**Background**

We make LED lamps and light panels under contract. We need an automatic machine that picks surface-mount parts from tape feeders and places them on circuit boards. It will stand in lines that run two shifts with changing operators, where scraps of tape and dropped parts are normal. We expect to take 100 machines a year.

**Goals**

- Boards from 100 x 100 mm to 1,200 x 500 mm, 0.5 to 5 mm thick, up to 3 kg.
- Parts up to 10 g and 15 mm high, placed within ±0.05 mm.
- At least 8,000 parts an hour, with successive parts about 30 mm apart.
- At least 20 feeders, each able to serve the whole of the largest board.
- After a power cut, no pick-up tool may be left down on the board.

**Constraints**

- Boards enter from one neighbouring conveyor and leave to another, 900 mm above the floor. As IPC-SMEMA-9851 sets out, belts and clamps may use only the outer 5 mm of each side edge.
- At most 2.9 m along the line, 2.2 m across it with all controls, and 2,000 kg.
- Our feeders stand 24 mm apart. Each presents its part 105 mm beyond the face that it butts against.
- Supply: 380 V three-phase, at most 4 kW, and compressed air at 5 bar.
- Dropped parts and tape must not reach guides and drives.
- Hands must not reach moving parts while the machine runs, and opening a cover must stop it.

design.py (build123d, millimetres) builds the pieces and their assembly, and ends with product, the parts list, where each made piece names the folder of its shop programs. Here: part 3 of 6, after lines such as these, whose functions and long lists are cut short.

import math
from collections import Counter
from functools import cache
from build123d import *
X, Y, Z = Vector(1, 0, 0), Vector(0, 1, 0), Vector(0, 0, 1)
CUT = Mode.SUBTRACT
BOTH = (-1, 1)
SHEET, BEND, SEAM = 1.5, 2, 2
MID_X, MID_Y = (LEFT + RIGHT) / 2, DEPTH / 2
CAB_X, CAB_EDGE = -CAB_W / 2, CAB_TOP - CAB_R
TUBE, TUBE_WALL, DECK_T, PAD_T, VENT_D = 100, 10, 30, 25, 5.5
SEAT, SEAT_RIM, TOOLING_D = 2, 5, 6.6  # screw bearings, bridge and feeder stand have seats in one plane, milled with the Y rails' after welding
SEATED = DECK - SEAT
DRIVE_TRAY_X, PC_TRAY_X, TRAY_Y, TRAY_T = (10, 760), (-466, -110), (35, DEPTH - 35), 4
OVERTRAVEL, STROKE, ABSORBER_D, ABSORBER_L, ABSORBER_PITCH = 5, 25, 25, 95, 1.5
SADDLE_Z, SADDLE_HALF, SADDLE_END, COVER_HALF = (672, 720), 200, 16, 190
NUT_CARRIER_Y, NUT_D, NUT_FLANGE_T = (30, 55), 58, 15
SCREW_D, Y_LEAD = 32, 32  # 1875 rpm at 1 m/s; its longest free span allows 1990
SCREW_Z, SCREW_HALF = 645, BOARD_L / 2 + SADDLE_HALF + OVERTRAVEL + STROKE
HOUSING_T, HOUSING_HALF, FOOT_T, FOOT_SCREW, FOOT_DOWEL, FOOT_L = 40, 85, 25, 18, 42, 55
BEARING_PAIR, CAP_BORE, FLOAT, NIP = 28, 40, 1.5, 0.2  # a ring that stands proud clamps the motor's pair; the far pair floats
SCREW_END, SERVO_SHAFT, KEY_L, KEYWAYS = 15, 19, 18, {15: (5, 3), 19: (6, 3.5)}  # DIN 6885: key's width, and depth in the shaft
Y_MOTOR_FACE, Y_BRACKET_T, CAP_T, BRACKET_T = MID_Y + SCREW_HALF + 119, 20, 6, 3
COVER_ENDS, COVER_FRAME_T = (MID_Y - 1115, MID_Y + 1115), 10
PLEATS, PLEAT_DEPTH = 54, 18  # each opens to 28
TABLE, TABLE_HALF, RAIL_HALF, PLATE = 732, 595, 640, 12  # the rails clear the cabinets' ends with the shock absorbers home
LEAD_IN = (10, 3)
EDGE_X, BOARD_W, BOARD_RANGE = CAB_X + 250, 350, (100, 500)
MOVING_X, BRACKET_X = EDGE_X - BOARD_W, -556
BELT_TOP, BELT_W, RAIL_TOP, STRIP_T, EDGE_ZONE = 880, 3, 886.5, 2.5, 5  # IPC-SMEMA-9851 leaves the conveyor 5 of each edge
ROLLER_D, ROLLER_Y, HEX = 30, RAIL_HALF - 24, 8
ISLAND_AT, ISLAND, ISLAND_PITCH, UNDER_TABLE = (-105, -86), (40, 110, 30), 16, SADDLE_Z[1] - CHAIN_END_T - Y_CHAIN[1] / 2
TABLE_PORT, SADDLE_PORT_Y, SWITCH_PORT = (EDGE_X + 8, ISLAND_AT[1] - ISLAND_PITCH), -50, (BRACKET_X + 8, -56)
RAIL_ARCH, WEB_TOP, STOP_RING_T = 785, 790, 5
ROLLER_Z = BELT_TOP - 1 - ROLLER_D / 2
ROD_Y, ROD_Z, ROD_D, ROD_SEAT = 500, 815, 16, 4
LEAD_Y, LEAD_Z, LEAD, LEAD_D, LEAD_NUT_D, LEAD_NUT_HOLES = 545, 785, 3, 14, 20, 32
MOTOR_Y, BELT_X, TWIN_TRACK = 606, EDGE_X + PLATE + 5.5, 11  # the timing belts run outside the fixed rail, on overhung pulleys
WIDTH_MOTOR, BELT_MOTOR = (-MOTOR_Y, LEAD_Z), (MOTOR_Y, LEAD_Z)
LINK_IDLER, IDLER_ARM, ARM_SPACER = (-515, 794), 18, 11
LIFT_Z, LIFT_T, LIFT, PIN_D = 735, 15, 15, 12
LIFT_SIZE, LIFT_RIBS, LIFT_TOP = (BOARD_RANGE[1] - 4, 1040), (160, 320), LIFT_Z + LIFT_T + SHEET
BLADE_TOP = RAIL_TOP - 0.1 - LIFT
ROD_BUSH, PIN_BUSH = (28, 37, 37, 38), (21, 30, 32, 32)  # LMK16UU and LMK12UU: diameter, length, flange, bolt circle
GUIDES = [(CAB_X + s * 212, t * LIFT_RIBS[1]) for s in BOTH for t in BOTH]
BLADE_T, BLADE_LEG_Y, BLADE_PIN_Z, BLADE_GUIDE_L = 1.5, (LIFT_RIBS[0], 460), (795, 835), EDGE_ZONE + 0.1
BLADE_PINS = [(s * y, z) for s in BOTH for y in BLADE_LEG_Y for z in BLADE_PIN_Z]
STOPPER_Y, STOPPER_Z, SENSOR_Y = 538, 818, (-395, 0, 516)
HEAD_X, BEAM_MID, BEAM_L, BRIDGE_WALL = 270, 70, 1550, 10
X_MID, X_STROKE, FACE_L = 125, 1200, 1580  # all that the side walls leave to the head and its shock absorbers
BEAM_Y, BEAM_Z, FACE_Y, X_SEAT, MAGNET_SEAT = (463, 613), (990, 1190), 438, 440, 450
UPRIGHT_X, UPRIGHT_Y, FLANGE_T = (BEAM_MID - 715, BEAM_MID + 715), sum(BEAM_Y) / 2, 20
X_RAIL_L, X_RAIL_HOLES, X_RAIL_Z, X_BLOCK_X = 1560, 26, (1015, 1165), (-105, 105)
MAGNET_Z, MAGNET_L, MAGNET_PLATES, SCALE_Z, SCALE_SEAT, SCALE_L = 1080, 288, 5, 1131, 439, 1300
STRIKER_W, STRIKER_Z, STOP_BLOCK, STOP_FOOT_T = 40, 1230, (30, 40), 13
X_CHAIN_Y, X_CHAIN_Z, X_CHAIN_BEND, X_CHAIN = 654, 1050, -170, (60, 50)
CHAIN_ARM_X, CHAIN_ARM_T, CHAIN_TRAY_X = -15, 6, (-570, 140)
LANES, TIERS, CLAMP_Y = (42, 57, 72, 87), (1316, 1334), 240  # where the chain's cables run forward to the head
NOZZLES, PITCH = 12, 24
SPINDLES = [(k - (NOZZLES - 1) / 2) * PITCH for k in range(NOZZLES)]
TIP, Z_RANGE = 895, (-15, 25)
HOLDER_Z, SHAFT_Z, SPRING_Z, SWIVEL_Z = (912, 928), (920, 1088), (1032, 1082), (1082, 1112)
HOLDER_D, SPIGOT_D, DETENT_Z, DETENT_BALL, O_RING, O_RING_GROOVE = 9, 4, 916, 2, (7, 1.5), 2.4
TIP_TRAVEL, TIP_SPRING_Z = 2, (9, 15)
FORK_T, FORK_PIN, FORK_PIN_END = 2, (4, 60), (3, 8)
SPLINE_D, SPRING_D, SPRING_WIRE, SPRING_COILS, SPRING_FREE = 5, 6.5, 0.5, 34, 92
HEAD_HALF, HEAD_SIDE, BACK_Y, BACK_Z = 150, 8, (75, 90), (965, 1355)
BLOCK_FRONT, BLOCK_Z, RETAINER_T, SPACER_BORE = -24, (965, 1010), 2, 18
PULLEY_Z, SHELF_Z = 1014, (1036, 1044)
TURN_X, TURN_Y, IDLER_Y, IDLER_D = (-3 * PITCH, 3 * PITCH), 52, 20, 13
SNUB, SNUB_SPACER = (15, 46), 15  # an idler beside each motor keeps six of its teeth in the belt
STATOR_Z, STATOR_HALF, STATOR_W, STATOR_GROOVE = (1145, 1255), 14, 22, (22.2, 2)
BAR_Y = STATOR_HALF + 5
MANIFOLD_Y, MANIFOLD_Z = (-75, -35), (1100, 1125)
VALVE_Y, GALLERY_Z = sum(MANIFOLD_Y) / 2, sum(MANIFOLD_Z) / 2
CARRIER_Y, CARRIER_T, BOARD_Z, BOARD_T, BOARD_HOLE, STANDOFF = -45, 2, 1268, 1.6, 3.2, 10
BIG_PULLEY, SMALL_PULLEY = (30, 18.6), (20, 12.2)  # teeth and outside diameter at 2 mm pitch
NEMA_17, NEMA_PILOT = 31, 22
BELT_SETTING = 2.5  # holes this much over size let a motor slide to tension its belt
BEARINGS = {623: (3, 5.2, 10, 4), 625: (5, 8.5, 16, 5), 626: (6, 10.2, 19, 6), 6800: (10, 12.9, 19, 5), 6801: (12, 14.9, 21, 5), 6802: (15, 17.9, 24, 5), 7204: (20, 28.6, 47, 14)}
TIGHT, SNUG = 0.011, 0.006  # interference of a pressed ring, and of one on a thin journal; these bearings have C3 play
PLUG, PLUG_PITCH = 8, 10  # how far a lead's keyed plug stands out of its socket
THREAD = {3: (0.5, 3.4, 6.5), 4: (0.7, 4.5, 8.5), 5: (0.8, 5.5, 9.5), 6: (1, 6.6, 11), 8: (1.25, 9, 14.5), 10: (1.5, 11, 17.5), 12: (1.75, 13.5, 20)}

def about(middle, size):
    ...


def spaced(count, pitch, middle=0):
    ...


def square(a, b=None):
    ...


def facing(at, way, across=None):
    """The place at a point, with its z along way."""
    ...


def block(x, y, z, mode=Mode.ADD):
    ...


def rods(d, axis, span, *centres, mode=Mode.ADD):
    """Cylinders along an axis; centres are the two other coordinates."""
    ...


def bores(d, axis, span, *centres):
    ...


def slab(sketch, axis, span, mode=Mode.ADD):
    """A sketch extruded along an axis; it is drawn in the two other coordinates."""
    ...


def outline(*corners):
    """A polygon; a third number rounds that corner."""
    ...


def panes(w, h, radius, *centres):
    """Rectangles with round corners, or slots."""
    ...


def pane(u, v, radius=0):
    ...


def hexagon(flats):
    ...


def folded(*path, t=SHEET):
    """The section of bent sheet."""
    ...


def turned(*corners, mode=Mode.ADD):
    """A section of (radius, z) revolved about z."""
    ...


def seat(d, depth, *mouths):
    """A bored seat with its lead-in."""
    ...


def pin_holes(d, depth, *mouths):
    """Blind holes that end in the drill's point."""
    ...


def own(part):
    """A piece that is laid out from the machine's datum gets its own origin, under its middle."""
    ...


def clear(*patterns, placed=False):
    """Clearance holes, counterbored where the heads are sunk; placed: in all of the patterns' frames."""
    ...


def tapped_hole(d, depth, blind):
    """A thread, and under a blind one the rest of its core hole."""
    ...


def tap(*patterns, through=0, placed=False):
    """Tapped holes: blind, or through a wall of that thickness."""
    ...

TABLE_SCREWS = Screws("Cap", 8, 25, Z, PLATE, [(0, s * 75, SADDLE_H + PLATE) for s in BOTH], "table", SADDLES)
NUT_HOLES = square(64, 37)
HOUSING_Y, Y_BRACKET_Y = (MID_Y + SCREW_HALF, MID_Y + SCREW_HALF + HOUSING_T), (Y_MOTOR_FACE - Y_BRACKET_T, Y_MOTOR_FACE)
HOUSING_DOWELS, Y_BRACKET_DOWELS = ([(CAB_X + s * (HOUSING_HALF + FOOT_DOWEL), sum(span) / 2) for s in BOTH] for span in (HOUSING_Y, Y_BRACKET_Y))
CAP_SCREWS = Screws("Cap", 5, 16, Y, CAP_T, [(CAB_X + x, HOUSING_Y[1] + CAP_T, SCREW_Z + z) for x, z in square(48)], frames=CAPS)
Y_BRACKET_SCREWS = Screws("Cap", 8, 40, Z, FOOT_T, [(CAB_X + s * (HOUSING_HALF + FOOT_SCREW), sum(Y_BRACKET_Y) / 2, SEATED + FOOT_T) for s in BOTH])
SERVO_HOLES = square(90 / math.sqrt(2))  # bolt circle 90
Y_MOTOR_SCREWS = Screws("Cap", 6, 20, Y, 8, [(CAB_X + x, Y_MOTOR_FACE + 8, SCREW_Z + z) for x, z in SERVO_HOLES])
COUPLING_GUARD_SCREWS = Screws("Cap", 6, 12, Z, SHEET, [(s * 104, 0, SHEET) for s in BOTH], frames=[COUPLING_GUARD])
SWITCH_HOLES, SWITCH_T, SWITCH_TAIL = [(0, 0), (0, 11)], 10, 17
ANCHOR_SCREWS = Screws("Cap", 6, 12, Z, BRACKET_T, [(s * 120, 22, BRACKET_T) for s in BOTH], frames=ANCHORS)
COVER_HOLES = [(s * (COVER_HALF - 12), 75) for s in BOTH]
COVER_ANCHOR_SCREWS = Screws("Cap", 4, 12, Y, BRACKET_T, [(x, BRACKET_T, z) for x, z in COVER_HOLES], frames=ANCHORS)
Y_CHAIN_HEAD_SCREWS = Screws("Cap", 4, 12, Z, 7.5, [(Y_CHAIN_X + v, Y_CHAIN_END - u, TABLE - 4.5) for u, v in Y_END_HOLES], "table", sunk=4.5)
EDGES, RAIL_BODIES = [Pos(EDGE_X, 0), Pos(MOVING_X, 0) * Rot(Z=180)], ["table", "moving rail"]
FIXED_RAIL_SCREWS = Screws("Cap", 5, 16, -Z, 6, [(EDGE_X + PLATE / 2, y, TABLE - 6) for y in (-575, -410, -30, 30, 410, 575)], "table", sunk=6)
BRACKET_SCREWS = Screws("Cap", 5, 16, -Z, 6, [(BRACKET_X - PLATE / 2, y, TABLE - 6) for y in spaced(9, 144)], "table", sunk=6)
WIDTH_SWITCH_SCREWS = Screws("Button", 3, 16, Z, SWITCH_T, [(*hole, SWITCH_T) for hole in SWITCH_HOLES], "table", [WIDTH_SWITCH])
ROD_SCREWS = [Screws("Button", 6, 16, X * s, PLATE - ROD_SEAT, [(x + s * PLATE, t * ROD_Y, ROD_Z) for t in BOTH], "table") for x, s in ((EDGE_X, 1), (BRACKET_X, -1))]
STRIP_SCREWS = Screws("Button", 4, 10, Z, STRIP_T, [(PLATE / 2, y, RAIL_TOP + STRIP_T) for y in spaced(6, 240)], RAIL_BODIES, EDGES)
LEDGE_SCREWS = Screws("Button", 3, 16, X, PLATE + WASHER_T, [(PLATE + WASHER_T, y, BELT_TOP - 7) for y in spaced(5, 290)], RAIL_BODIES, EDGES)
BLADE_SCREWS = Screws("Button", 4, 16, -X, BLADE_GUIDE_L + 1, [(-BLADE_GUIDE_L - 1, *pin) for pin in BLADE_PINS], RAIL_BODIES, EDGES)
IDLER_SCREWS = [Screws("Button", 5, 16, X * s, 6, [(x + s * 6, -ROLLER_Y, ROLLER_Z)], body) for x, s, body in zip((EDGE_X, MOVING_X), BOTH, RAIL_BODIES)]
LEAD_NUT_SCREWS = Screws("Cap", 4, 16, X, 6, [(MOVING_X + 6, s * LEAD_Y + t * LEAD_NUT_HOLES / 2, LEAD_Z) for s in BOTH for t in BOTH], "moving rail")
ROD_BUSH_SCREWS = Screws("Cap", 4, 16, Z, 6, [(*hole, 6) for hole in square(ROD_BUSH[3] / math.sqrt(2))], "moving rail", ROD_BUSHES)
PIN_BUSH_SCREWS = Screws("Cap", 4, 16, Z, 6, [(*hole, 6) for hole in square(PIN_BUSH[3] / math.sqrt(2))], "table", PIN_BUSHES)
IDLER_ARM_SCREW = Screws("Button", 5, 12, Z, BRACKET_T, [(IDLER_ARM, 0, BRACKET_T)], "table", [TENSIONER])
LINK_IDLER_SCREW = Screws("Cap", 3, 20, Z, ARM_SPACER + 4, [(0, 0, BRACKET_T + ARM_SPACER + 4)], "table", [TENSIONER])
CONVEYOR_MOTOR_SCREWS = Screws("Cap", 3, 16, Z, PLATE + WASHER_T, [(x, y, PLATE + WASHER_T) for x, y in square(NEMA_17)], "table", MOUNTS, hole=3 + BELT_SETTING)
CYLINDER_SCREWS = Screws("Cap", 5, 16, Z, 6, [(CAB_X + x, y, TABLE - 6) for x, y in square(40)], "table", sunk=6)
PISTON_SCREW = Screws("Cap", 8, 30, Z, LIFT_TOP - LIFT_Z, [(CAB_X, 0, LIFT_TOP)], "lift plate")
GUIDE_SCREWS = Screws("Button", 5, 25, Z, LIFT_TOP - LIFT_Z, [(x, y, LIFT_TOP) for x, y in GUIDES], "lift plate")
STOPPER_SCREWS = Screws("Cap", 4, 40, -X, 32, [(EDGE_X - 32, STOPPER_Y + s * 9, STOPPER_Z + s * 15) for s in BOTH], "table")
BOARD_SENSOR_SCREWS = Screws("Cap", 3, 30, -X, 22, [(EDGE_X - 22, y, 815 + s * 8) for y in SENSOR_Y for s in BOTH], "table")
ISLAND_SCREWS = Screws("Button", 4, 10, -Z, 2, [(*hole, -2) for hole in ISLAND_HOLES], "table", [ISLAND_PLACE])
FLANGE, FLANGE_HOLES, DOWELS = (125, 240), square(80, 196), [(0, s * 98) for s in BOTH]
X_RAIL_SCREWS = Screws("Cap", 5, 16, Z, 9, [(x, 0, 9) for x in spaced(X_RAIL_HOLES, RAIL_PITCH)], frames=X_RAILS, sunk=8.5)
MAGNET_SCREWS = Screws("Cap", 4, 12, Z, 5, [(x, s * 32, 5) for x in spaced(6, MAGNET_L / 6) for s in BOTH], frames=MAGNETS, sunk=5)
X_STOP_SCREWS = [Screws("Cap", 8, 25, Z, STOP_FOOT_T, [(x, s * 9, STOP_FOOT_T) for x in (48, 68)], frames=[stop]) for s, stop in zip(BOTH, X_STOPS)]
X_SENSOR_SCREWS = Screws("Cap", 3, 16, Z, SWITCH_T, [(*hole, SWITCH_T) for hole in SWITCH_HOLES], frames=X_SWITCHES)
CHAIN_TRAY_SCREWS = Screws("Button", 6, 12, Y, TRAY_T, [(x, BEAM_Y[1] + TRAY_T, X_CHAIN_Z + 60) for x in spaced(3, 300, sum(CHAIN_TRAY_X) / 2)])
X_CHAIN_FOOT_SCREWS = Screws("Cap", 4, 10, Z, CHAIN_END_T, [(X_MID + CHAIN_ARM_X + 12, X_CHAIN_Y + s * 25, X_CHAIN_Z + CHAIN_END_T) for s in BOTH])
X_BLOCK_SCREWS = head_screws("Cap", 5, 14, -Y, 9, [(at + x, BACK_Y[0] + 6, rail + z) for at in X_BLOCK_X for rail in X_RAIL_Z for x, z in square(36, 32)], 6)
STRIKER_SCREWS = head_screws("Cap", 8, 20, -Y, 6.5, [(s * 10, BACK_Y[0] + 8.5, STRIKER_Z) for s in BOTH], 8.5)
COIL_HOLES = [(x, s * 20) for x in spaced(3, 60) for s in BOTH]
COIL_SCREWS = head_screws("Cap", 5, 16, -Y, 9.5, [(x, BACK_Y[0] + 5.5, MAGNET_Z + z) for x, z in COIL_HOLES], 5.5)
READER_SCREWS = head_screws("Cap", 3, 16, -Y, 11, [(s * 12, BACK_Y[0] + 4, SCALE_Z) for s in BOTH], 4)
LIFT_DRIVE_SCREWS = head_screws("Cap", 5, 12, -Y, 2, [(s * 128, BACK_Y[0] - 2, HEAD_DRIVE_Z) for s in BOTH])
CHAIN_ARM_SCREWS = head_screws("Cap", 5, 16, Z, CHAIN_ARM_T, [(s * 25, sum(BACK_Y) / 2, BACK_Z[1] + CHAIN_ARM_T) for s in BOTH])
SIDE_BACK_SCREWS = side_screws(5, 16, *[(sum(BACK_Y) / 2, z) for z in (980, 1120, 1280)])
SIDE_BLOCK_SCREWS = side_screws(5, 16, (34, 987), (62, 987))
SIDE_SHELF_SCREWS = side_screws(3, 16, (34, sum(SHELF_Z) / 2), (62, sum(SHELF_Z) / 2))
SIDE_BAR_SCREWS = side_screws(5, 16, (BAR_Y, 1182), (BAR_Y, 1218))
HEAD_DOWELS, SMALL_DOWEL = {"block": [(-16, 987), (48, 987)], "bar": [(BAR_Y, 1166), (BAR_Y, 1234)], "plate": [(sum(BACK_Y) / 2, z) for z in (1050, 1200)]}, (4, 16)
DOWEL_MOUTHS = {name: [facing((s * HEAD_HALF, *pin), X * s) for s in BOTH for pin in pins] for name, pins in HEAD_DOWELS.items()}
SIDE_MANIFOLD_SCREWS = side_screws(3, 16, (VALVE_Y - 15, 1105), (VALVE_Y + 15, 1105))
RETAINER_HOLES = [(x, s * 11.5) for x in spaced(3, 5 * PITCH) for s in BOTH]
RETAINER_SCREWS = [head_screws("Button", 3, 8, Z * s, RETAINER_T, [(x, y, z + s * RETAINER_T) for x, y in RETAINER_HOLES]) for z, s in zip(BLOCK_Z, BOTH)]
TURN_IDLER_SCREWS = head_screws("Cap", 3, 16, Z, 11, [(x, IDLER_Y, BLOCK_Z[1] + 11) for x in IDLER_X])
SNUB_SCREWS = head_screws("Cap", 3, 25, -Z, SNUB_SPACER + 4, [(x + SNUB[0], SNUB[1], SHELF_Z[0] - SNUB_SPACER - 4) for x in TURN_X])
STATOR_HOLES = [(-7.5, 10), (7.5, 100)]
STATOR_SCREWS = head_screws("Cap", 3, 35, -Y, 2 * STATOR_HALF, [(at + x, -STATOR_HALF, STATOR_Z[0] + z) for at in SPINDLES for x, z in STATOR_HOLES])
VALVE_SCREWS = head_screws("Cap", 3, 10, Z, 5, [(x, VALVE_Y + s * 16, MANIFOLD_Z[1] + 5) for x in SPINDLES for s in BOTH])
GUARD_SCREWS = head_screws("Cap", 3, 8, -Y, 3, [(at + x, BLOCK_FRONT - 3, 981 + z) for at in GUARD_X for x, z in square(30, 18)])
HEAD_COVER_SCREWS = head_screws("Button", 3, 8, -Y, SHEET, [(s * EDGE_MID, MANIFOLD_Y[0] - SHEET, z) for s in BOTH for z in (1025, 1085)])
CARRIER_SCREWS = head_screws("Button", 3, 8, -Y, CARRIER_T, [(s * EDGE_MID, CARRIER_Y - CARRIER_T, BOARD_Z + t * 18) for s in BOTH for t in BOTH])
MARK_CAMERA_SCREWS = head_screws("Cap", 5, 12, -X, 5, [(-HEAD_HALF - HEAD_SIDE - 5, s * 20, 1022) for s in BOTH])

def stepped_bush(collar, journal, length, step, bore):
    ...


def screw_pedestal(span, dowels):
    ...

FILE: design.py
def make_bearing_cap():
    face = (HOUSING_Y[1], HOUSING_Y[1] + CAP_T)
    with BuildPart() as p:
        slab(panes(66, 66, 8, (CAB_X, SCREW_Z)), Y, face)
        bores(CAP_BORE, Y, face, (CAB_X, SCREW_Z))
        clear(CAP_SCREWS)
    return own(p.part)


def make_thrust_ring():
    return sleeve(46.8, CAP_BORE, 2 * FLOAT + NIP)


def make_servo_bracket():
    with BuildPart() as p:
        screw_pedestal(Y_BRACKET_Y, Y_BRACKET_DOWELS)
        seat(70, Y_BRACKET_T, facing((CAB_X, Y_MOTOR_FACE, SCREW_Z), Y))  # pilot of an 80 mm servo flange
        clear(Y_BRACKET_SCREWS)
        tap(Y_MOTOR_SCREWS, through=Y_BRACKET_T)
    return own(p.part)


def make_coupling_guard():
    """Bearing block and servo bracket close its ends."""
    half = [(116, 0), (90, 0), (90, 98)]
    with BuildPart() as p:
        slab(folded(*[(-x, z) for x, z in half], *half[::-1]), Y, about(0, Y_BRACKET_Y[0] - HOUSING_Y[1] - 2 * SEAM))
        clear(COUPLING_GUARD_SCREWS)
    return p.part


# Along the screw from its middle: the shoulders at the motor's end and the far end, and the coupling
JOURNALS, COUPLING_AT = [SCREW_HALF + HOUSING_T - BEARING_PAIR - n * FLOAT for n in (2, 1)], SCREW_HALF + 56
KEY_AT = {SCREW_END: 11, SERVO_SHAFT: 40}  # along the coupling


def parallel_key(shaft):
    """In a shaft along z, on its -y side."""
    width, depth = KEYWAYS[shaft]
    with BuildPart(mode=Mode.PRIVATE) as p:
        slab(panes(width, KEY_L, width / 2), Y, (depth - shaft / 2 - width, depth - shaft / 2))
    return p.part


def make_ball_screw():
    near, far = JOURNALS
    with BuildPart() as p:
        rods(SCREW_D, Z, (8 - far, near - 8))
        rods(26, Z, (-far, near))
        rods(20, Z, (-far - 42, near + 42))
        rods(SCREW_END, Z, (0, COUPLING_AT + 23))
        add(Pos(Z=COUPLING_AT + KEY_AT[SCREW_END]) * parallel_key(SCREW_END), mode=CUT)
    return p.part


def make_ball_nut():
    length = (-65, NUT_FLANGE_T)
    with BuildPart() as p:
        rods(NUT_D - 0.03, Z, length)
        rods(92, Z, (0, NUT_FLANGE_T))
        block(about(0, 100), about(0, NUT_D + 2), length, Mode.INTERSECT)
        bores(SCREW_D + 0.06, Z, length)
        bores(9, Z, (0, NUT_FLANGE_T), *NUT_HOLES)
    return p.part


def make_bearing_nut():
    with BuildPart() as p:
        turned((10, 0), (14, 0), (16, 2), (16, 10), (10, 10))
        with PolarLocations(16, 4):
            Box(4, 4, 20, mode=CUT)
    return p.part


def make_coupling():
    with BuildPart() as p:
        turned((0, 0), (20, 0), (20, 20), (17, 20), (17, 30), (20, 30), (20, 50), (0, 50))
        for (shaft, (width, depth)), hub in zip(KEYWAYS.items(), ((0, 25), (25, 50))):
            bores(shaft, Z, hub)
            block(about(0, width), (depth - shaft / 2 - width - 0.3, 0), hub, CUT)
            bores(6, Y, (-20, depth - shaft / 2 - width), (0, KEY_AT[shaft]))
    return p.part


SERVO_PLUGS = (-66, -146)  # power and encoder


def make_servo():
    with BuildPart() as p:
        slab(panes(80, 80, 6), Z, (-132, 0))
        slab(panes(30, 30, 7, *square(80)), Z, (-132, -8), CUT)
        rods(70, Z, (-160, -132))  # encoder
        rods(20, X, (0, 58), *[(0, z) for z in SERVO_PLUGS])
        rods(69.97, Z, (0, 3))
        bores(SERVO_SHAFT + 0.06, Z, (-60, 3))
        bores(6.6, Z, (-8, 0), *SERVO_HOLES)
    return p.part


def make_servo_shaft():
    with BuildPart() as p:
        rods(SERVO_SHAFT, Z, (-60, 35))
        add(Pos(Z=Y_MOTOR_FACE - MID_Y - COUPLING_AT - KEY_AT[SERVO_SHAFT]) * Rot(Z=180) * parallel_key(SERVO_SHAFT), mode=CUT)
    return p.part


def make_way_cover_frame():
    with BuildPart() as p:
        slab(pane(about(0, 2 * COVER_HALF), (5, 130)) - pane(about(0, 2 * COVER_HALF - 44), (5, 108)), Y, (0, COVER_FRAME_T))
        bores(4, Y, (0, COVER_FRAME_T), *COVER_HOLES)
    return p.part


def way_cover(length):
    """Pleated bellows along y from its fixed frame, open below."""
    ys = spaced(2 * PLEATS + 1, (length - 2 * COVER_FRAME_T) / (2 * PLEATS), length / 2)
    pleats = [(0, 0), *[(y, PLEAT_DEPTH * (k % 2)) for k, y in enumerate(ys)], (length, 0)]

    def hull(wall):
        with BuildPart(mode=Mode.PRIVATE) as solid:
            slab(outline(*[(COVER_HALF - wall - dip, y) for y, dip in pleats], *[(dip + wall - COVER_HALF, y) for y, dip in pleats[::-1]]), Z, (5, 130))
            slab(outline((0, 5), (length, 5), *[(y, 130 - wall - dip) for y, dip in pleats[::-1]]), X, about(0, 2 * COVER_HALF), Mode.INTERSECT)
        return solid.part

    frame = make_way_cover_frame()
    with BuildPart() as p:
        add(hull(0))
        add(hull(1), mode=CUT)
        add(frame)
    return p.part


@cache
def make_front_way_cover():
    return way_cover(-COVER_ENDS[0] - SADDLE_HALF - COVER_FRAME_T)


@cache
def make_rear_way_cover():
    return way_cover(COVER_ENDS[1] - SADDLE_HALF - COVER_FRAME_T)


def make_cover_anchor():
    with BuildPart() as p:
        slab(folded((0, 130), (0, 0), (36, 0), t=BRACKET_T), X, about(0, 2 * COVER_HALF))
        clear(ANCHOR_SCREWS, COVER_ANCHOR_SCREWS)
    return p.part


# ---- Conveyor

def make_table():
    face = (TABLE - PLATE, TABLE)
    with BuildPart() as p:
        slab(panes(2 * (CAB_X - BRACKET_X + PLATE), 2 * TABLE_HALF, 5, (CAB_X, 0)), Z, face)
        slab(panes(360, 150, 20, *[(CAB_X, s * 295) for s in BOTH]), Z, face, CUT)
        slab(panes(400, 300, 20, *[(CAB_X, s * 580) for s in BOTH]), Z, face, CUT)
        bores(22, Z, face, (CAB_X, 0))
        slab(panes(14, 4 * ISLAND_PITCH, 7, TABLE_PORT), Z, face, CUT)
        tap(ISLAND_SCREWS, PIN_BUSH_SCREWS, through=PLATE, placed=True)
        bores(PIN_D + 2, Z, face, *GUIDES, SWITCH_PORT)
        clear(TABLE_SCREWS, FIXED_RAIL_SCREWS, BRACKET_SCREWS, CYLINDER_SCREWS, Y_CHAIN_HEAD_SCREWS, placed=True)
    return own(p.part)


def conveyor_rail(edge, idler_screw, *underside):
    """A rail's plate in its frame, with the lead-ins and holes that both rails have."""
    half = [*underside, (RAIL_HALF, underside[-1][1]), (RAIL_HALF, RAIL_TOP)]
    extrude(edge * (Plane.YZ * outline(*half, *[(-c[0], *c[1:]) for c in half[::-1]])), PLATE, dir=edge.x_axis.direction)
    for s in BOTH:
        extrude(edge * outline((0, s * (RAIL_HALF - LEAD_IN[0])), (LEAD_IN[1], s * RAIL_HALF), (0, s * RAIL_HALF)), RAIL_TOP, dir=Z, mode=CUT)
    tap(STRIP_SCREWS, placed=True)
    tap(BLADE_SCREWS, idler_screw, through=PLATE, placed=True)
    clear(LEDGE_SCREWS, placed=True)

def make_fixed_rail():
    face = (EDGE_X, EDGE_X + PLATE)
    with BuildPart() as p:
        conveyor_rail(EDGES[0], IDLER_SCREWS[0], (55, TABLE), (55, RAIL_ARCH, 15), (380, RAIL_ARCH, 15), (380, TABLE))
        seat(24 - TIGHT, 5, facing((EDGE_X, ROLLER_Y, ROLLER_Z), -X))  # bearing 6802
        bores(21, X, face, (ROLLER_Y, ROLLER_Z))
        seat(19 - TIGHT, 5, *[facing((EDGE_X, s * LEAD_Y, LEAD_Z), -X) for s in BOTH])  # bearings 6800
        bores(15, X, face, *[(s * LEAD_Y, LEAD_Z) for s in BOTH])
        seat(ROD_D, ROD_SEAT, *[facing((EDGE_X, s * ROD_Y, ROD_Z), -X) for s in BOTH])
        bores(14, X, face, LINK_IDLER)  # room for the tip of the idler's screw
        bores(NEMA_PILOT + BELT_SETTING, X, face, WIDTH_MOTOR, BELT_MOTOR)  # NEMA 17
        clear(ROD_SCREWS[0], CONVEYOR_MOTOR_SCREWS, placed=True)
        tap(FIXED_RAIL_SCREWS)
        tap(STOPPER_SCREWS, BOARD_SENSOR_SCREWS, IDLER_ARM_SCREW, through=PLATE, placed=True)
    return own(p.part)


def make_moving_rail():
    with BuildPart() as p:
        conveyor_rail(EDGES[1], IDLER_SCREWS[1], (420, RAIL_ARCH, 20), (450, LIFT_TOP + LIFT + 2.5, 20))
        seat(24 - TIGHT, 5, facing((MOVING_X, ROLLER_Y, ROLLER_Z), X))  # bearing 6802
        bores(21, X, (MOVING_X - PLATE, MOVING_X), (ROLLER_Y, ROLLER_Z))
        seat(LEAD_NUT_D, PLATE, *[facing((MOVING_X, s * LEAD_Y, LEAD_Z), X) for s in BOTH])
        bores(ROD_D + 3, X, (MOVING_X - PLATE, MOVING_X), *[(s * ROD_Y, ROD_Z) for s in BOTH])
        tap(LEAD_NUT_SCREWS, ROD_BUSH_SCREWS, through=PLATE, placed=True)
    return own(p.part)


def make_side_bracket():
    """Carries the far ends of rods, screws and shaft, and is the rib of the table's left edge."""
    face, low_top = (BRACKET_X - PLATE, BRACKET_X), ROD_Z + 18
    with BuildPart() as p:
        slab(outline((-TABLE_HALF, TABLE), (RAIL_HALF, TABLE), (RAIL_HALF, BELT_TOP, 3), (560, BELT_TOP, 20), (420, WEB_TOP, 20),
                     (-420, WEB_TOP, 20), (-480, low_top, 20), (-TABLE_HALF, low_top, 3)), X, face)
        seat(19 - TIGHT, 5, *[facing((BRACKET_X, s * LEAD_Y, LEAD_Z), X) for s in BOTH])  # bearings 6800
        seat(19 - TIGHT, 6, facing((BRACKET_X, ROLLER_Y, ROLLER_Z), X))  # bearing 626
        bores(15, X, face, (-LEAD_Y, LEAD_Z), (LEAD_Y, LEAD_Z), (ROLLER_Y, ROLLER_Z))
        seat(ROD_D, ROD_SEAT, *[facing((BRACKET_X, s * ROD_Y, ROD_Z), X) for s in BOTH])
        clear(ROD_SCREWS[1])
        tap(BRACKET_SCREWS)
        tap(WIDTH_SWITCH_SCREWS, through=PLATE, placed=True)
    return own(p.part)


CROSS_L = EDGE_X - BRACKET_X


def make_guide_rod():
    length = CROSS_L + 2 * ROD_SEAT
    with BuildPart() as p:
        rods(ROD_D, Z, (0, length))
        with Locations(Pos(Z=length), Rot(X=180)):
            add(tapped_hole(6, 10, True), mode=CUT)
    return p.part


def make_guide_pin():
    with BuildPart() as p:
        rods(PIN_D, Z, (-70, 0))
        add(tapped_hole(5, 10, True), mode=CUT)
    return p.part


def sleeve(outside, bore, length):
    with BuildPart() as p:
        rods(outside, Z, (0, length))
        bores(bore, Z, (0, length))
    return p.part


def flanged_bush(shaft, d, length, flange, circle):
    with BuildPart() as p:
        rods(d - 0.02, Z, (0, length))
        slab(panes(flange, flange, 3), Z, (0, 6))
        bores(shaft + 0.04, Z, (0, length))
        bores(4.5, Z, (0, 6), *square(circle / math.sqrt(2)))
    return p.part


def make_rod_bush():
    return flanged_bush(ROD_D, *ROD_BUSH)


def make_pin_bush():
    return flanged_bush(PIN_D, *PIN_BUSH)


def make_stop_ring():
    """Stretched over the guide rod."""
    return sleeve(28, ROD_D - 0.4, STOP_RING_T)


def make_lead_screw():
    """The thread's root is 10.5, over the journals' 10."""
    with BuildPart() as p:
        rods(LEAD_D, Z, (2, CROSS_L - 2))
        rods(12, Z, (0, CROSS_L))
        rods(10 + SNUG, Z, (-5, CROSS_L + 5))
        rods(10, Z, (0, CROSS_L + PLATE + 20))
        block(about(0, 10), (4.5, 5), (CROSS_L + PLATE, CROSS_L + PLATE + 20), CUT)  # flat for the set screw
    return p.part


def make_lead_nut():
    with BuildPart() as p:
        rods(LEAD_NUT_D - 0.03, Z, (-PLATE, 0))
        slab(panes(42, 24, 8), Z, (0, 6))
        bores(LEAD_D + 0.06, Z, (-PLATE, 6))
        bores(4.5, Z, (0, 6), *[(x, 0) for x in about(0, LEAD_NUT_HOLES)])
    return p.part


def make_hex_shaft():
    with BuildPart() as p:
        slab(hexagon(HEX), Z, (0, CROSS_L + PLATE + 18))
        turned((0, -6), (2.7, -6), ((6 + SNUG) / 2, -5.7), ((6 + SNUG) / 2, 0), (0, 0))
    return p.part


ROLLER_RIM = [(ROLLER_D / 2, 0.3), (ROLLER_D / 2, BELT_W + 0.5), (ROLLER_D / 2 + 0.8, BELT_W + 0.5)]


def make_drive_roller():
    """Its hub is pressed into the rail's bearing; z = 0 is the rail's face."""
    with BuildPart() as p:
        turned((0, -5), (7.2, -5), ((15 + TIGHT) / 2, -4.7), ((15 + TIGHT) / 2, 0), (8.75, 0), (8.75, 0.3), *ROLLER_RIM, (ROLLER_D / 2 + 0.8, EDGE_ZONE), (0, EDGE_ZONE))
        slab(hexagon(HEX + 0.1), Z, (-5, EDGE_ZONE), CUT)
    return p.part


def make_idler_roller():
    with BuildPart() as p:
        turned((8.3, 0.3), *ROLLER_RIM, (ROLLER_D / 2 + 0.8, EDGE_ZONE), ((16 - TIGHT) / 2, EDGE_ZONE), ((16 - TIGHT) / 2, 0.6))  # on a bearing 625
    return p.part


def make_idler_shim():
    return sleeve(8, 5.2, 1)


def belt(width, *wheels):
    """A belt 1 thick round wheels (u, v, radius) in anticlockwise order; a negative radius runs on its back."""
    def loop(off):
        circles = [(Vector(u, v), r + off - (r < 0)) for u, v, r in wheels]
        outs = []
        for (a, ra), (b, rb) in zip(circles, circles[1:] + circles[:1]):
            outs.append(math.atan2((b - a).Y, (b - a).X) - math.acos((ra - rb) / (b - a).length))
        on = lambda k, angle: circles[k][0] + Vector(math.cos(angle), math.sin(angle)) * circles[k][1]
        with BuildSketch(mode=Mode.PRIVATE) as area:
            with BuildLine():
                for k, (_, r) in enumerate(circles):
                    wrap = (outs[k] - outs[k - 1]) % math.copysign(math.tau, r)
                    Line(on(k - 1, outs[k - 1]), on(k, outs[k - 1]))
                    ThreePointArc(on(k, outs[k - 1]), on(k, outs[k - 1] + wrap / 2), on(k, outs[k]))
            make_face()
        return area.sketch

    with BuildPart() as p:
        slab(loop(1) - loop(0), Z, (0, width))
    return p.part


BIG_R, SMALL_R = BIG_PULLEY[1] / 2, SMALL_PULLEY[1] / 2


def make_board_belt():
    return belt(BELT_W, (-ROLLER_Y, 0, ROLLER_D / 2), (ROLLER_Y, 0, ROLLER_D / 2))


def make_link_belt():
    return belt(6, (-LEAD_Y, 0, BIG_R), (LEAD_Y, 0, BIG_R), (LINK_IDLER[0], LINK_IDLER[1] - LEAD_Z, -IDLER_D / 2))


def make_idler_arm():
    """Swung about its screw to tension the link belt."""
    with BuildPart() as p:
        slab(pane((-6, IDLER_ARM + 6), about(0, 12), 6), Z, (0, BRACKET_T))
        clear(IDLER_ARM_SCREW)
        tap(LINK_IDLER_SCREW, through=BRACKET_T)
    return p.part


def make_width_belt():
    return belt(6, (0, 0, SMALL_R), (-LEAD_Y - WIDTH_MOTOR[0], 0, BIG_R))


def make_feed_belt():
    return belt(6, (0, 0, SMALL_R), (ROLLER_Y - BELT_MOTOR[0], ROLLER_Z - BELT_MOTOR[1], BIG_R))


def make_turn_belt():
    row = [(x, 0, BIG_R) for x in spaced(6, PITCH)]
    return belt(6, *row[:2], (-PITCH, IDLER_Y, -IDLER_D / 2), *row[2:4], (PITCH, IDLER_Y, -IDLER_D / 2), *row[4:], (*SNUB, -IDLER_D / 2), (0, TURN_Y, SMALL_R))


def timing_pulley(teeth, outside, hub, bore):
    """Teeth between two flanges, and a hub with an M3 set screw toward -y."""
    r = outside / 2
    with BuildPart() as p:
        turned((0, 0), (r + 1.2, 0), (r + 1.2, 1.5), (r, 1.5), (r, 8.5), (r + 1.2, 8.5), (r + 1.2, 10), (hub / 2, 10), (hub / 2, 18), (0, 18))
        bores(1.1, Z, (1.5, 8.5), *PolarLocations(r - 0.2, teeth).local_locations)
        slab(bore, Z, (0, 18), CUT)
        bores(3, Y, (-hub, 0), (0, 14))
    return p.part


def make_pulley_12():
    return timing_pulley(*BIG_PULLEY, 20, Circle(6))


def make_pulley_10():
    """Two tracks, with an M3 set screw toward -y between them."""
    with BuildPart() as p:
        rods(2 * BIG_R + 2.4, Z, (0, TWIN_TRACK + 9))
        for track in (about(4.5, 7), about(4.5 + TWIN_TRACK, 7)):
            bores(2 * BIG_R + 4, Z, track)
            rods(2 * BIG_R, Z, track)
            bores(1.1, Z, track, *PolarLocations(BIG_R - 0.2, BIG_PULLEY[0]).local_locations)
        bores(10, Z, (0, TWIN_TRACK + 9))
        bores(3, Y, (-20, 0), (0, 10))
    return p.part


def make_hex_pulley():
    return timing_pulley(*BIG_PULLEY, 16, hexagon(HEX + 0.04))


def make_motor_pulley():
    return timing_pulley(*SMALL_PULLEY, 13, Circle(2.5))


def make_stepper():
    with BuildPart() as p:
        block(about(0, 42), about(0, 42), (-56, 0))
        chamfer(p.edges().filter_by(Axis.Z), 4)
        block((21, 31), about(0, 16), (-56, -44))  # plug of windings and encoder
        rods(NEMA_PILOT - 0.03, Z, (0, 2))
        bores(5.06, Z, (-30, 2))
        bores(3, Z, (-4.5, 0), *square(NEMA_17))
    return p.part


def make_stepper_shaft():
    with BuildPart() as p:
        rods(5, Z, (-30, 24))
        block(about(0, 5), (-3, -2), (4, 24), CUT)  # flat for the set screw
    return p.part


def make_clamp_strip():
    """On the fixed rail it also roofs the timing belts."""
    end, corner = RAIL_HALF - 15, RAIL_HALF - 5
    roof = BELT_X + TWIN_TRACK + 4.5 - EDGE_X  # flush with the pulleys
    with BuildPart() as p:
        slab(outline((-EDGE_ZONE, 25 - end), (0, -end), (roof, -corner, 2), (roof, corner, 2), (0, end), (-EDGE_ZONE, end - 25)), Z, (RAIL_TOP, RAIL_TOP + STRIP_T))
        clear(STRIP_SCREWS)
    return own(p.part)


def make_belt_ledge():
    with BuildPart() as p:
        slab(pane(about(0, 2 * ROLLER_Y - 50), (BELT_TOP - 13, BELT_TOP - 1.2), 3), X, (-BELT_W, 0))
        tap(LEDGE_SCREWS, through=BELT_W)
    return own(p.part)


def make_clamp_blade():
    """Stands on four legs; the outer two have a toe under the shortest board at the stop."""
    end, face, toe, under = ROLLER_Y - 25, (-EDGE_ZONE, BLADE_T - EDGE_ZONE), LIFT_SIZE[1] / 2 - 2, 842
    (a, b), (c, d) = (about(y, 30) for y in BLADE_LEG_Y)
    half = [(a, under, 8), (a, LIFT_TOP, 3), (b, LIFT_TOP, 3), (b, under, 8), (c, under, 8), (c, LIFT_TOP, 3), (toe, LIFT_TOP, 3), (toe, LIFT_TOP + 20, 3), (d, LIFT_TOP + 20, 5), (d, under, 5),
            (end, under, 3), (end, BLADE_TOP, 3)]
    with BuildPart() as p:
        slab(outline(*half, *[(-c[0], *c[1:]) for c in half[::-1]]), X, face)
        slab(panes(7.6, LIFT + 8, 3.8, *[(y, z - LIFT / 2) for y, z in BLADE_PINS]), X, face, CUT)
    return own(p.part)


def make_blade_guide():
    return stepped_bush(12, 7, BLADE_GUIDE_L, BLADE_T + 0.2, 4.5)


def make_lift_frame():
    """A grid of ribs under the lift plate, which bows less than 0.1 under the clamp's force."""
    face, rib = (LIFT_Z, LIFT_Z + LIFT_T), 16
    ends = [25, *[y for middle in LIFT_RIBS for y in about(middle, rib)], LIFT_SIZE[1] / 2 - 20]
    with BuildPart() as p:
        slab(panes(*LIFT_SIZE, 10, (CAB_X, 0)), Z, face)
        for near, far in zip(ends[::2], ends[1::2]):
            slab(panes(LIFT_SIZE[0] / 2 - 2 * rib, far - near, 10, *[(CAB_X + x, y) for x, y in square(LIFT_SIZE[0] / 2, near + far)]), Z, face, CUT)
        clear(PISTON_SCREW, GUIDE_SCREWS)
    return own(p.part)


def make_lift_plate():
    face = (LIFT_TOP - SHEET, LIFT_TOP)
    with BuildPart() as p:
        slab(panes(*LIFT_SIZE, 10, (CAB_X, 0)), Z, face)
        bores(18, Z, face, *[(place.position.X, place.position.Y) for place in TABLE_SCREWS.places])  # to reach the table's screws
        clear(PISTON_SCREW, GUIDE_SCREWS)
    return own(p.part)


def make_support_pin():
    height = BLADE_TOP - LIFT_TOP
    with BuildPart() as p:
        turned((0, 0), (14, 0), (14, 12), (10, 12), (10, 85), (3, 85), (3, height - 4), (1, height), (0, height))
        rods(4, Y, (-20, 0), (0, 76))  # wing screw
        slab(panes(20, 8, 3, (0, -20)), Z, (75, 77))
    return p.part


def make_clamp_cylinder():
    with BuildPart() as p:
        slab(panes(52, 52, 5), Z, (-45, 0))
        rods(21.5, Z, (0, PLATE + 2))
        bores(16.06, Z, (-4, PLATE + 2))
        bores(5, Z, (-11, 0), *square(40))
    return p.part


def make_clamp_piston():
    with BuildPart() as p:
        rods(16, Z, (-4, LIFT_Z - SADDLE_Z[1]))
        bores(8, Z, (0, LIFT_Z - SADDLE_Z[1]))
    return p.part


def make_stop_cylinder():
    with BuildPart() as p:
        block((-10, 22), about(0, 28), about(0, 44))
        bores(6.06, Z, (15, 25))
        bores(10, Z, (10 - LIFT, 15))
        bores(4.5, X, (-10, 22), (-9, -15), (9, 15))
    return p.part


def make_stop_pin():
    with BuildPart() as p:
        rods(9.9, Z, (10 - LIFT, 15 - LIFT))
        rods(6, Z, (15 - LIFT, BELT_TOP - 7 - STOPPER_Z))
    return p.part


def make_board_sensor():
    with BuildPart() as p:
        block((-22, 0), about(0, 12), about(0, 30))
        rods(7, Z, (15, 17), (-16, 0))
        bores(3.4, X, (-22, 0), (0, -8), (0, 8))
    return p.part


# ---- Bridge

def box_tube(w, h, length):
    slab(panes(w, h, 2 * BRIDGE_WALL), Z, about(0, length))
    slab(panes(w - 2 * BRIDGE_WALL, h - 2 * BRIDGE_WALL, BRIDGE_WALL), Z, about(0, length), CUT)


UPRIGHT_Z = (SEATED + FLANGE_T, BEAM_Z[0] - 2 * FLANGE_T)
BEAM = facing((BEAM_MID, UPRIGHT_Y, sum(BEAM_Z) / 2), X)
TOOLING_HOLES = [(x, 1143) for x in spaced(6, 280, BEAM_MID)]  # hold the welded beam down while its seats are milled


def make_upright():
    with BuildPart() as p:
        box_tube(100, BEAM_Y[1] - BEAM_Y[0], UPRIGHT_Z[1] - UPRIGHT_Z[0])
        bores(VENT_D, Y, (0, 80))
    return p.part


def bridge_plate(hole):
    with BuildPart() as p:
        slab(panes(*FLANGE, 10), Z, (0, FLANGE_T))
        bores(hole, Z, (0, FLANGE_T), *FLANGE_HOLES)
        bores(10, Z, (0, FLANGE_T), *DOWELS)
    return p.part


def make_upright_flange():
    return bridge_plate(THREAD[12][1])


def make_beam_pad():
    return bridge_plate(12)


def make_beam():
    with BuildPart() as p:
        box_tube(BEAM_Y[1] - BEAM_Y[0], BEAM_Z[1] - BEAM_Z[0], BEAM_L)
        bores(6, X, (0, 80), *[(s.position.Z - sum(BEAM_Z) / 2, s.position.X - BEAM_MID) for s in CHAIN_TRAY_SCREWS.seats])
        bores(TOOLING_D, X, (-80, 80), *[(z - sum(BEAM_Z) / 2, x - BEAM_MID) for x, z in TOOLING_HOLES])
    return p.part


RAIL_SEATS_Z = [(BEAM_Z[0], X_RAIL_Z[0] + 10), (X_RAIL_Z[1] - 10, BEAM_Z[1])]
MAGNET_CHANNEL_Z = about(MAGNET_Z, 80)
SCALE_SEAT_Z = (MAGNET_CHANNEL_Z[1], SCALE_Z + 6)


def make_beam_face():
    length = about(X_MID, FACE_L)
    with BuildPart() as p:
        block(length, (FACE_Y, BEAM_Y[0]), BEAM_Z)
        for span in RAIL_SEATS_Z:
            block(length, (FACE_Y, X_SEAT), span, CUT)  # seats and shoulders for size 20 rails
        block(length, (FACE_Y, MAGNET_SEAT), MAGNET_CHANNEL_Z, CUT)
        block(length, (FACE_Y, SCALE_SEAT), SCALE_SEAT_Z, CUT)
        bores(TOOLING_D, Y, (FACE_Y, BEAM_Y[0]), *TOOLING_HOLES)
        tap(X_RAIL_SCREWS, X_SENSOR_SCREWS, *X_STOP_SCREWS, placed=True)
        tap(MAGNET_SCREWS, through=BEAM_Y[0] - MAGNET_SEAT, placed=True)
    return own(p.part)


def make_magnet_plate():
    with BuildPart() as p:
        block(about(0, MAGNET_L - 0.1), about(0, 76), (0, 5))
        slab(panes(14, 52, 0, *[(x, 0) for x in spaced(MAGNET_L // 16, 16)]), Z, (5, 10))
        clear(MAGNET_SCREWS)
    return p.part


def make_motor_coil():
    with BuildPart() as p:
        slab(panes(180, 70, 4), Z, (0, 29))
        block(about(LANES[1], 16), (-35 - PLUG, -35), (0, 12))  # plug
        bores(5, Z, (0, 9), *COIL_HOLES)
    return p.part


def make_scale():
    with BuildPart() as p:
        block(about(0, SCALE_L), about(0, 10), (0, 1))
    return p.part


def make_read_head():
    with BuildPart() as p:
        slab(panes(36, 14, 2), Z, (0, 27))
        rods(9, X, (18, 22), (0, 6))  # plug
        bores(3, Z, (0, 7), (-12, 0), (12, 0))
    return p.part


X_ABSORBER = facing((0, 0, STRIKER_Z - BEAM_Z[1]), -X)


def make_stop_block():
    """Holds a shock absorber on top of the beam's face; it has a row of holes for either end."""
    (thick, width), height = STOP_BLOCK, X_ABSORBER.position.Z
    with BuildPart() as p:
        slab(outline((0, 0), (80, 0), (80, STOP_FOOT_T), (thick, STOP_FOOT_T, 8.5), (thick, height + 22), (0, height + 22)), Y, about(0, width))
        bores(ABSORBER_D, X, (0, thick), (0, height))
        clear(*X_STOP_SCREWS)
    return p.part


def make_striker():
    with BuildPart() as p:
        block(about(0, STRIKER_W), (BACK_Y[1], BACK_Y[1] + 48), about(STRIKER_Z, 30))
        tap(STRIKER_SCREWS)
    return own(p.part)


def make_limit_switch():
    with BuildPart() as p:
        slab(pane(about(0, 12), (-33, SWITCH_TAIL), 2), Z, (0, SWITCH_T))
        bores(3.4, Z, (0, SWITCH_T), *SWITCH_HOLES)
    return p.part


def make_chain_tray():
    floor, lip = X_CHAIN_Z - TRAY_T, X_CHAIN_Y + 40
    with BuildPart() as p:
        slab(folded((BEAM_Y[1], floor + 75), (BEAM_Y[1], floor), (lip, floor), (lip, floor + 24), t=TRAY_T), X, CHAIN_TRAY_X)
        clear(CHAIN_TRAY_SCREWS)
        tap(X_CHAIN_FOOT_SCREWS, through=TRAY_T)
    return own(p.part)


# ---- Head

def make_head_plate():
    with BuildPart() as p:
        slab(pane(about(0, 2 * HEAD_HALF), BACK_Z), Y, BACK_Y)
        for s in BOTH:
            slab(pane((s * 34, s * 110), (1210, 1343), 10), Y, BACK_Y, CUT)
        pin_holes(SMALL_DOWEL[0], 10, *DOWEL_MOUTHS["plate"])
        clear(X_BLOCK_SCREWS, COIL_SCREWS, READER_SCREWS, STRIKER_SCREWS)
        tap(CHAIN_ARM_SCREWS, *SIDE_BACK_SCREWS)
        tap(LIFT_DRIVE_SCREWS, through=BACK_Y[1] - BACK_Y[0])
    return own(p.part)


def make_head_cheek():
    face = (-HEAD_HALF - HEAD_SIDE, -HEAD_HALF)
    with BuildPart() as p:
        slab(outline((BLOCK_FRONT, BLOCK_Z[0], 5), (BACK_Y[1], BLOCK_Z[0], 2), (BACK_Y[1], 1305, 5), (CARRIER_Y, 1305, 5), (CARRIER_Y, 1165, 20),
                     (MANIFOLD_Y[0], 1135, 5), (MANIFOLD_Y[0], 1012, 5)), X, face)
        slab(panes(32, 110, 10, (-12, 1225), (50, 1225)), X, face, CUT)
        bores(21, X, face, (VALVE_Y, GALLERY_Z))
        bores(SMALL_DOWEL[0], X, face, *[pin for pins in HEAD_DOWELS.values() for pin in pins])
        clear(SIDE_BACK_SCREWS[0], SIDE_BLOCK_SCREWS[0], SIDE_SHELF_SCREWS[0], SIDE_BAR_SCREWS[0], SIDE_MANIFOLD_SCREWS[0])
        tap(HEAD_COVER_SCREWS, CARRIER_SCREWS)
        tap(MARK_CAMERA_SCREWS, through=HEAD_SIDE)
    return own(p.part)


def make_spindle_block():
    with BuildPart() as p:
        block(about(0, 2 * HEAD_HALF), (BLOCK_FRONT, BACK_Y[0]), BLOCK_Z)
        seat(21, BLOCK_Z[1] - BLOCK_Z[0], *[Pos(x, 0, BLOCK_Z[1]) for x in SPINDLES])  # bearings 6801
        slab(panes(110, 40, 10, (-62, 48), (62, 48)), Z, BLOCK_Z, CUT)
        pin_holes(SMALL_DOWEL[0], 10, *DOWEL_MOUTHS["block"])
        tap(TURN_IDLER_SCREWS, GUARD_SCREWS, *RETAINER_SCREWS, *SIDE_BLOCK_SCREWS)
    return own(p.part)


def make_bearing_spacer():
    return sleeve(20.9, SPACER_BORE, BLOCK_Z[1] - BLOCK_Z[0] - 2 * BEARINGS[6801][3])


def make_retainer():
    with BuildPart() as p:
        slab(panes(2 * HEAD_HALF - 4, 34, 3), Z, (0, RETAINER_T))
        bores(SPACER_BORE, Z, (0, RETAINER_T), *[(x, 0) for x in SPINDLES])
        bores(3.4, Z, (0, RETAINER_T), *RETAINER_HOLES)
    return p.part


def make_spline_nut():
    with BuildPart() as p:
        rods(12, Z, (0, SPRING_Z[0] - BLOCK_Z[0]))
        rods(12 + SNUG, Z, (0, BLOCK_Z[1] - BLOCK_Z[0]))
        rods(14.5, Z, (5, BLOCK_Z[1] - BLOCK_Z[0] - 5))
        bores(SPLINE_D + 0.06, Z, (0, SPRING_Z[0] - BLOCK_Z[0]))
        rods(1.2, Z, (10, 40), (-2.6, 0), (2.6, 0))  # rows of balls
    return p.part


def make_spline_shaft():
    length = SHAFT_Z[1] - SHAFT_Z[0]
    with BuildPart() as p:
        rods(SPLINE_D, Z, (HOLDER_Z[1] - SHAFT_Z[0], length))
        rods(SPIGOT_D + TIGHT, Z, (0, length))
        bores(2, Z, (0, length))
        bores(1.26, Z, (15, length - 30), (-2.6, 0), (2.6, 0))
    return p.part


def make_nozzle_holder():
    """One reamed bore centres the shaft's spigot and the nozzle's shank; an O-ring presses a ball into the shank's dimple."""
    length, detent, r = HOLDER_Z[1] - HOLDER_Z[0], DETENT_Z - HOLDER_Z[0], HOLDER_D / 2
    low, high = about(detent, O_RING_GROOVE)
    with BuildPart() as p:
        turned((SPIGOT_D / 2, 0), (r, 0), (r, low), (O_RING[0] / 2, low), (O_RING[0] / 2, high), (r, high), (r, length - 0.8), (r - 0.8, length), (SPIGOT_D / 2, length))
        pin_holes(DETENT_BALL + 0.1, 2.4, facing((r, 0, detent), X))  # the drill's point leaves a lip that keeps the ball
    return p.part


def make_detent_ball():
    with BuildPart() as p:
        Sphere(DETENT_BALL / 2)
    return p.part


def make_o_ring():
    with BuildPart() as p:
        Torus(sum(O_RING) / 2, O_RING[1] / 2)
    return p.part


BALL_X = (SPIGOT_D + DETENT_BALL) / 2 - 0.3


def make_nozzle():
    """Pushes into its holder up to the flange."""
    length, shank, (low, high) = HOLDER_Z[0] - TIP, SPIGOT_D / 2 - 0.01, TIP_SPRING_Z
    with BuildPart() as p:
        turned((2.03, 5), (3, 5), (3.5, 7), (3.5, 14), (6, 14), (6, length), (shank, length), (shank, length + 6.5), (shank - 0.6, length + 7.5), (1, length + 7.5),
               (1, high), (2.63, high), (2.63, low - 1), (2.03, low - 1))
        with Locations((BALL_X, 0, DETENT_Z - TIP)):
            Sphere(DETENT_BALL / 2, mode=CUT)
    return p.part


def make_nozzle_tip():
    """The size for the heaviest parts: its mouth holds 0.8 N at -85 kPa, eight times their weight. Small parts take a finer nozzle."""
    top = TIP_SPRING_Z[0]
    with BuildPart() as p:
        turned((1.75, 0), (2.5, 0), (2.5, 5 - TIP_TRAVEL), (2, 5 - TIP_TRAVEL), (2, top - 1), (2.6, top - 1), (2.6, top), (1, top), (1, 2), (1.75, 1))
    return p.part


def make_tip_spring():
    return sleeve(4.8, 4.2, TIP_SPRING_Z[1] - TIP_SPRING_Z[0])


def make_return_spring():
    return sleeve(SPRING_D, SPRING_D - 2 * SPRING_WIRE, SPRING_Z[1] - SPRING_Z[0])


def make_swivel_rotor():
    with BuildPart() as p:
        turned((2.5, 0), (5.5, 0), (5.5, 8), (3, 8), (3, 11), (5, 11), (5, 14), (1, 14), (1, 6), (2.5, 6))
    return p.part


def make_swivel_body():
    top = SWIVEL_Z[1] - SWIVEL_Z[0]
    with BuildPart() as p:
        slab(panes(14, 14, 3), Z, (8.2, top))
        rods(8, Y, (-27, 0), (0, 18))  # elbow for 4 mm tube
        rods(7, Z, (18, top), (0, -22))
        turned((0, 8), (3.03, 8), (3.03, 10.97), (5.03, 10.97), (5.03, 14.03), (1.3, 14.03), (1.3, 20), (0, 20), mode=CUT)
        bores(2, Y, (-22, 0), (0, 18))
        bores(2.5, Z, (16.5, top), (0, -22))
        bores(4, Z, (top - 7, top))
    return p.part


def make_guide_fork():
    """Clamped between swivel and lift rod; it rides on a pin and keeps both from turning."""
    with BuildPart() as p:
        slab(pane(about(0, 14), (-7, BAR_Y + 5), 2), Z, (0, FORK_T))
        slab(panes(FORK_PIN[0] + 0.2, 16, 2.1, (0, BAR_Y + 5)), Z, (0, FORK_T), CUT)
        bores(4.2, Z, (0, FORK_T))
    return p.part


def make_fork_pin():
    """Screwed up to its shoulder in the motor bar."""
    (d, length), (end_d, end_l) = FORK_PIN, FORK_PIN_END
    with BuildPart() as p:
        turned((0, -length), (d / 2 - 0.4, -length), (d / 2, 0.4 - length), (d / 2, 0), (end_d / 2, 0), (end_d / 2, end_l), (0, end_l))
        block(about(0, 2 * d), about(0, 0.8), (-length, 1.2 - length), CUT)
    return p.part


def make_lift_stator():
    height = STATOR_Z[1] - STATOR_Z[0]
    with BuildPart() as p:
        slab(panes(STATOR_W, 2 * STATOR_HALF, 1), Z, (0, height))
        slab(panes(16, 22, 2), Z, (height, height + 18))  # encoder
        block(about(0, 12), (5, 11), (height + 18, height + 18 + PLUG))  # plug
        bores(8.06, Z, (0, height + 18))
        bores(3.4, Y, about(0, 2 * STATOR_HALF), *STATOR_HOLES)
    return p.part


def make_lift_rod():
    with BuildPart() as p:
        turned((0, -6), (2, -6), (2, FORK_T), (4, FORK_T), (4, 180), (0, 180))
    return p.part


def make_belt_idler():
    bore = (BEARINGS[623][2] - TIGHT) / 2
    with BuildPart() as p:
        turned((bore, 0), (IDLER_D / 2, 0), (IDLER_D / 2, 7), (bore + 0.3, 7), (bore, 6.7))
    return p.part


def make_idler_spacer():
    return sleeve(5, 3.2, 7)


def make_motor_shelf():
    with BuildPart() as p:
        block(about(0, 2 * HEAD_HALF), (BACK_Y[0] - 50, BACK_Y[0]), SHELF_Z)
        bores(NEMA_PILOT + BELT_SETTING, Z, SHELF_Z, *[(x, TURN_Y) for x in TURN_X])
        bores(3 + BELT_SETTING, Z, SHELF_Z, *[(motor + x, TURN_Y + y) for motor in TURN_X for x, y in square(NEMA_17)])
        tap(*SIDE_SHELF_SCREWS)
        tap(SNUB_SCREWS, through=SHELF_Z[1] - SHELF_Z[0])
    return own(p.part)


def make_motor_bar():
    """A groove takes each lift motor, with 0.2 of play in which it centres on its spindle before it is screwed down."""
    face = (STATOR_HALF - STATOR_GROOVE[1], STATOR_HALF + 10)
    with BuildPart() as p:
        block(about(0, 2 * HEAD_HALF), face, STATOR_Z)
        slab(panes(STATOR_GROOVE[0], 2 * STATOR_HALF, 0, *[(x, 0) for x in SPINDLES]), Z, STATOR_Z, CUT)
        slab(panes(115, 64, 10, *[(s * 66, sum(STATOR_Z) / 2) for s in BOTH]), Y, face, CUT)
        pin_holes(SMALL_DOWEL[0], 12, *DOWEL_MOUTHS["bar"])
        with Locations(*[facing((x, BAR_Y, STATOR_Z[0]), -Z) for x in SPINDLES]):
            add(tapped_hole(FORK_PIN_END[0], FORK_PIN_END[1] + 1, True), mode=CUT)
        tap(STATOR_SCREWS, through=10)
        tap(*SIDE_BAR_SCREWS)
    return own(p.part)


def make_manifold():
    with BuildPart() as p:
        block(about(0, 2 * HEAD_HALF), MANIFOLD_Y, MANIFOLD_Z)
        bores(14.5, X, about(0, 2 * HEAD_HALF), (VALVE_Y, GALLERY_Z))
        for s in BOTH:
            bores(16, X, about(s * (HEAD_HALF - 7), 14), (VALVE_Y, GALLERY_Z))
        bores(2.5, Z, (GALLERY_Z, MANIFOLD_Z[1]), *[(x, VALVE_Y) for x in SPINDLES])
        tap(VALVE_SCREWS, *SIDE_MANIFOLD_SCREWS)
    return own(p.part)


def make_gallery_plug():
    with BuildPart() as p:
        turned((0, -10), (8, -10), (8, 0), (10, 0), (10, 5), (0, 5))
        slab(hexagon(8), Z, (0, 5), CUT)
    return p.part
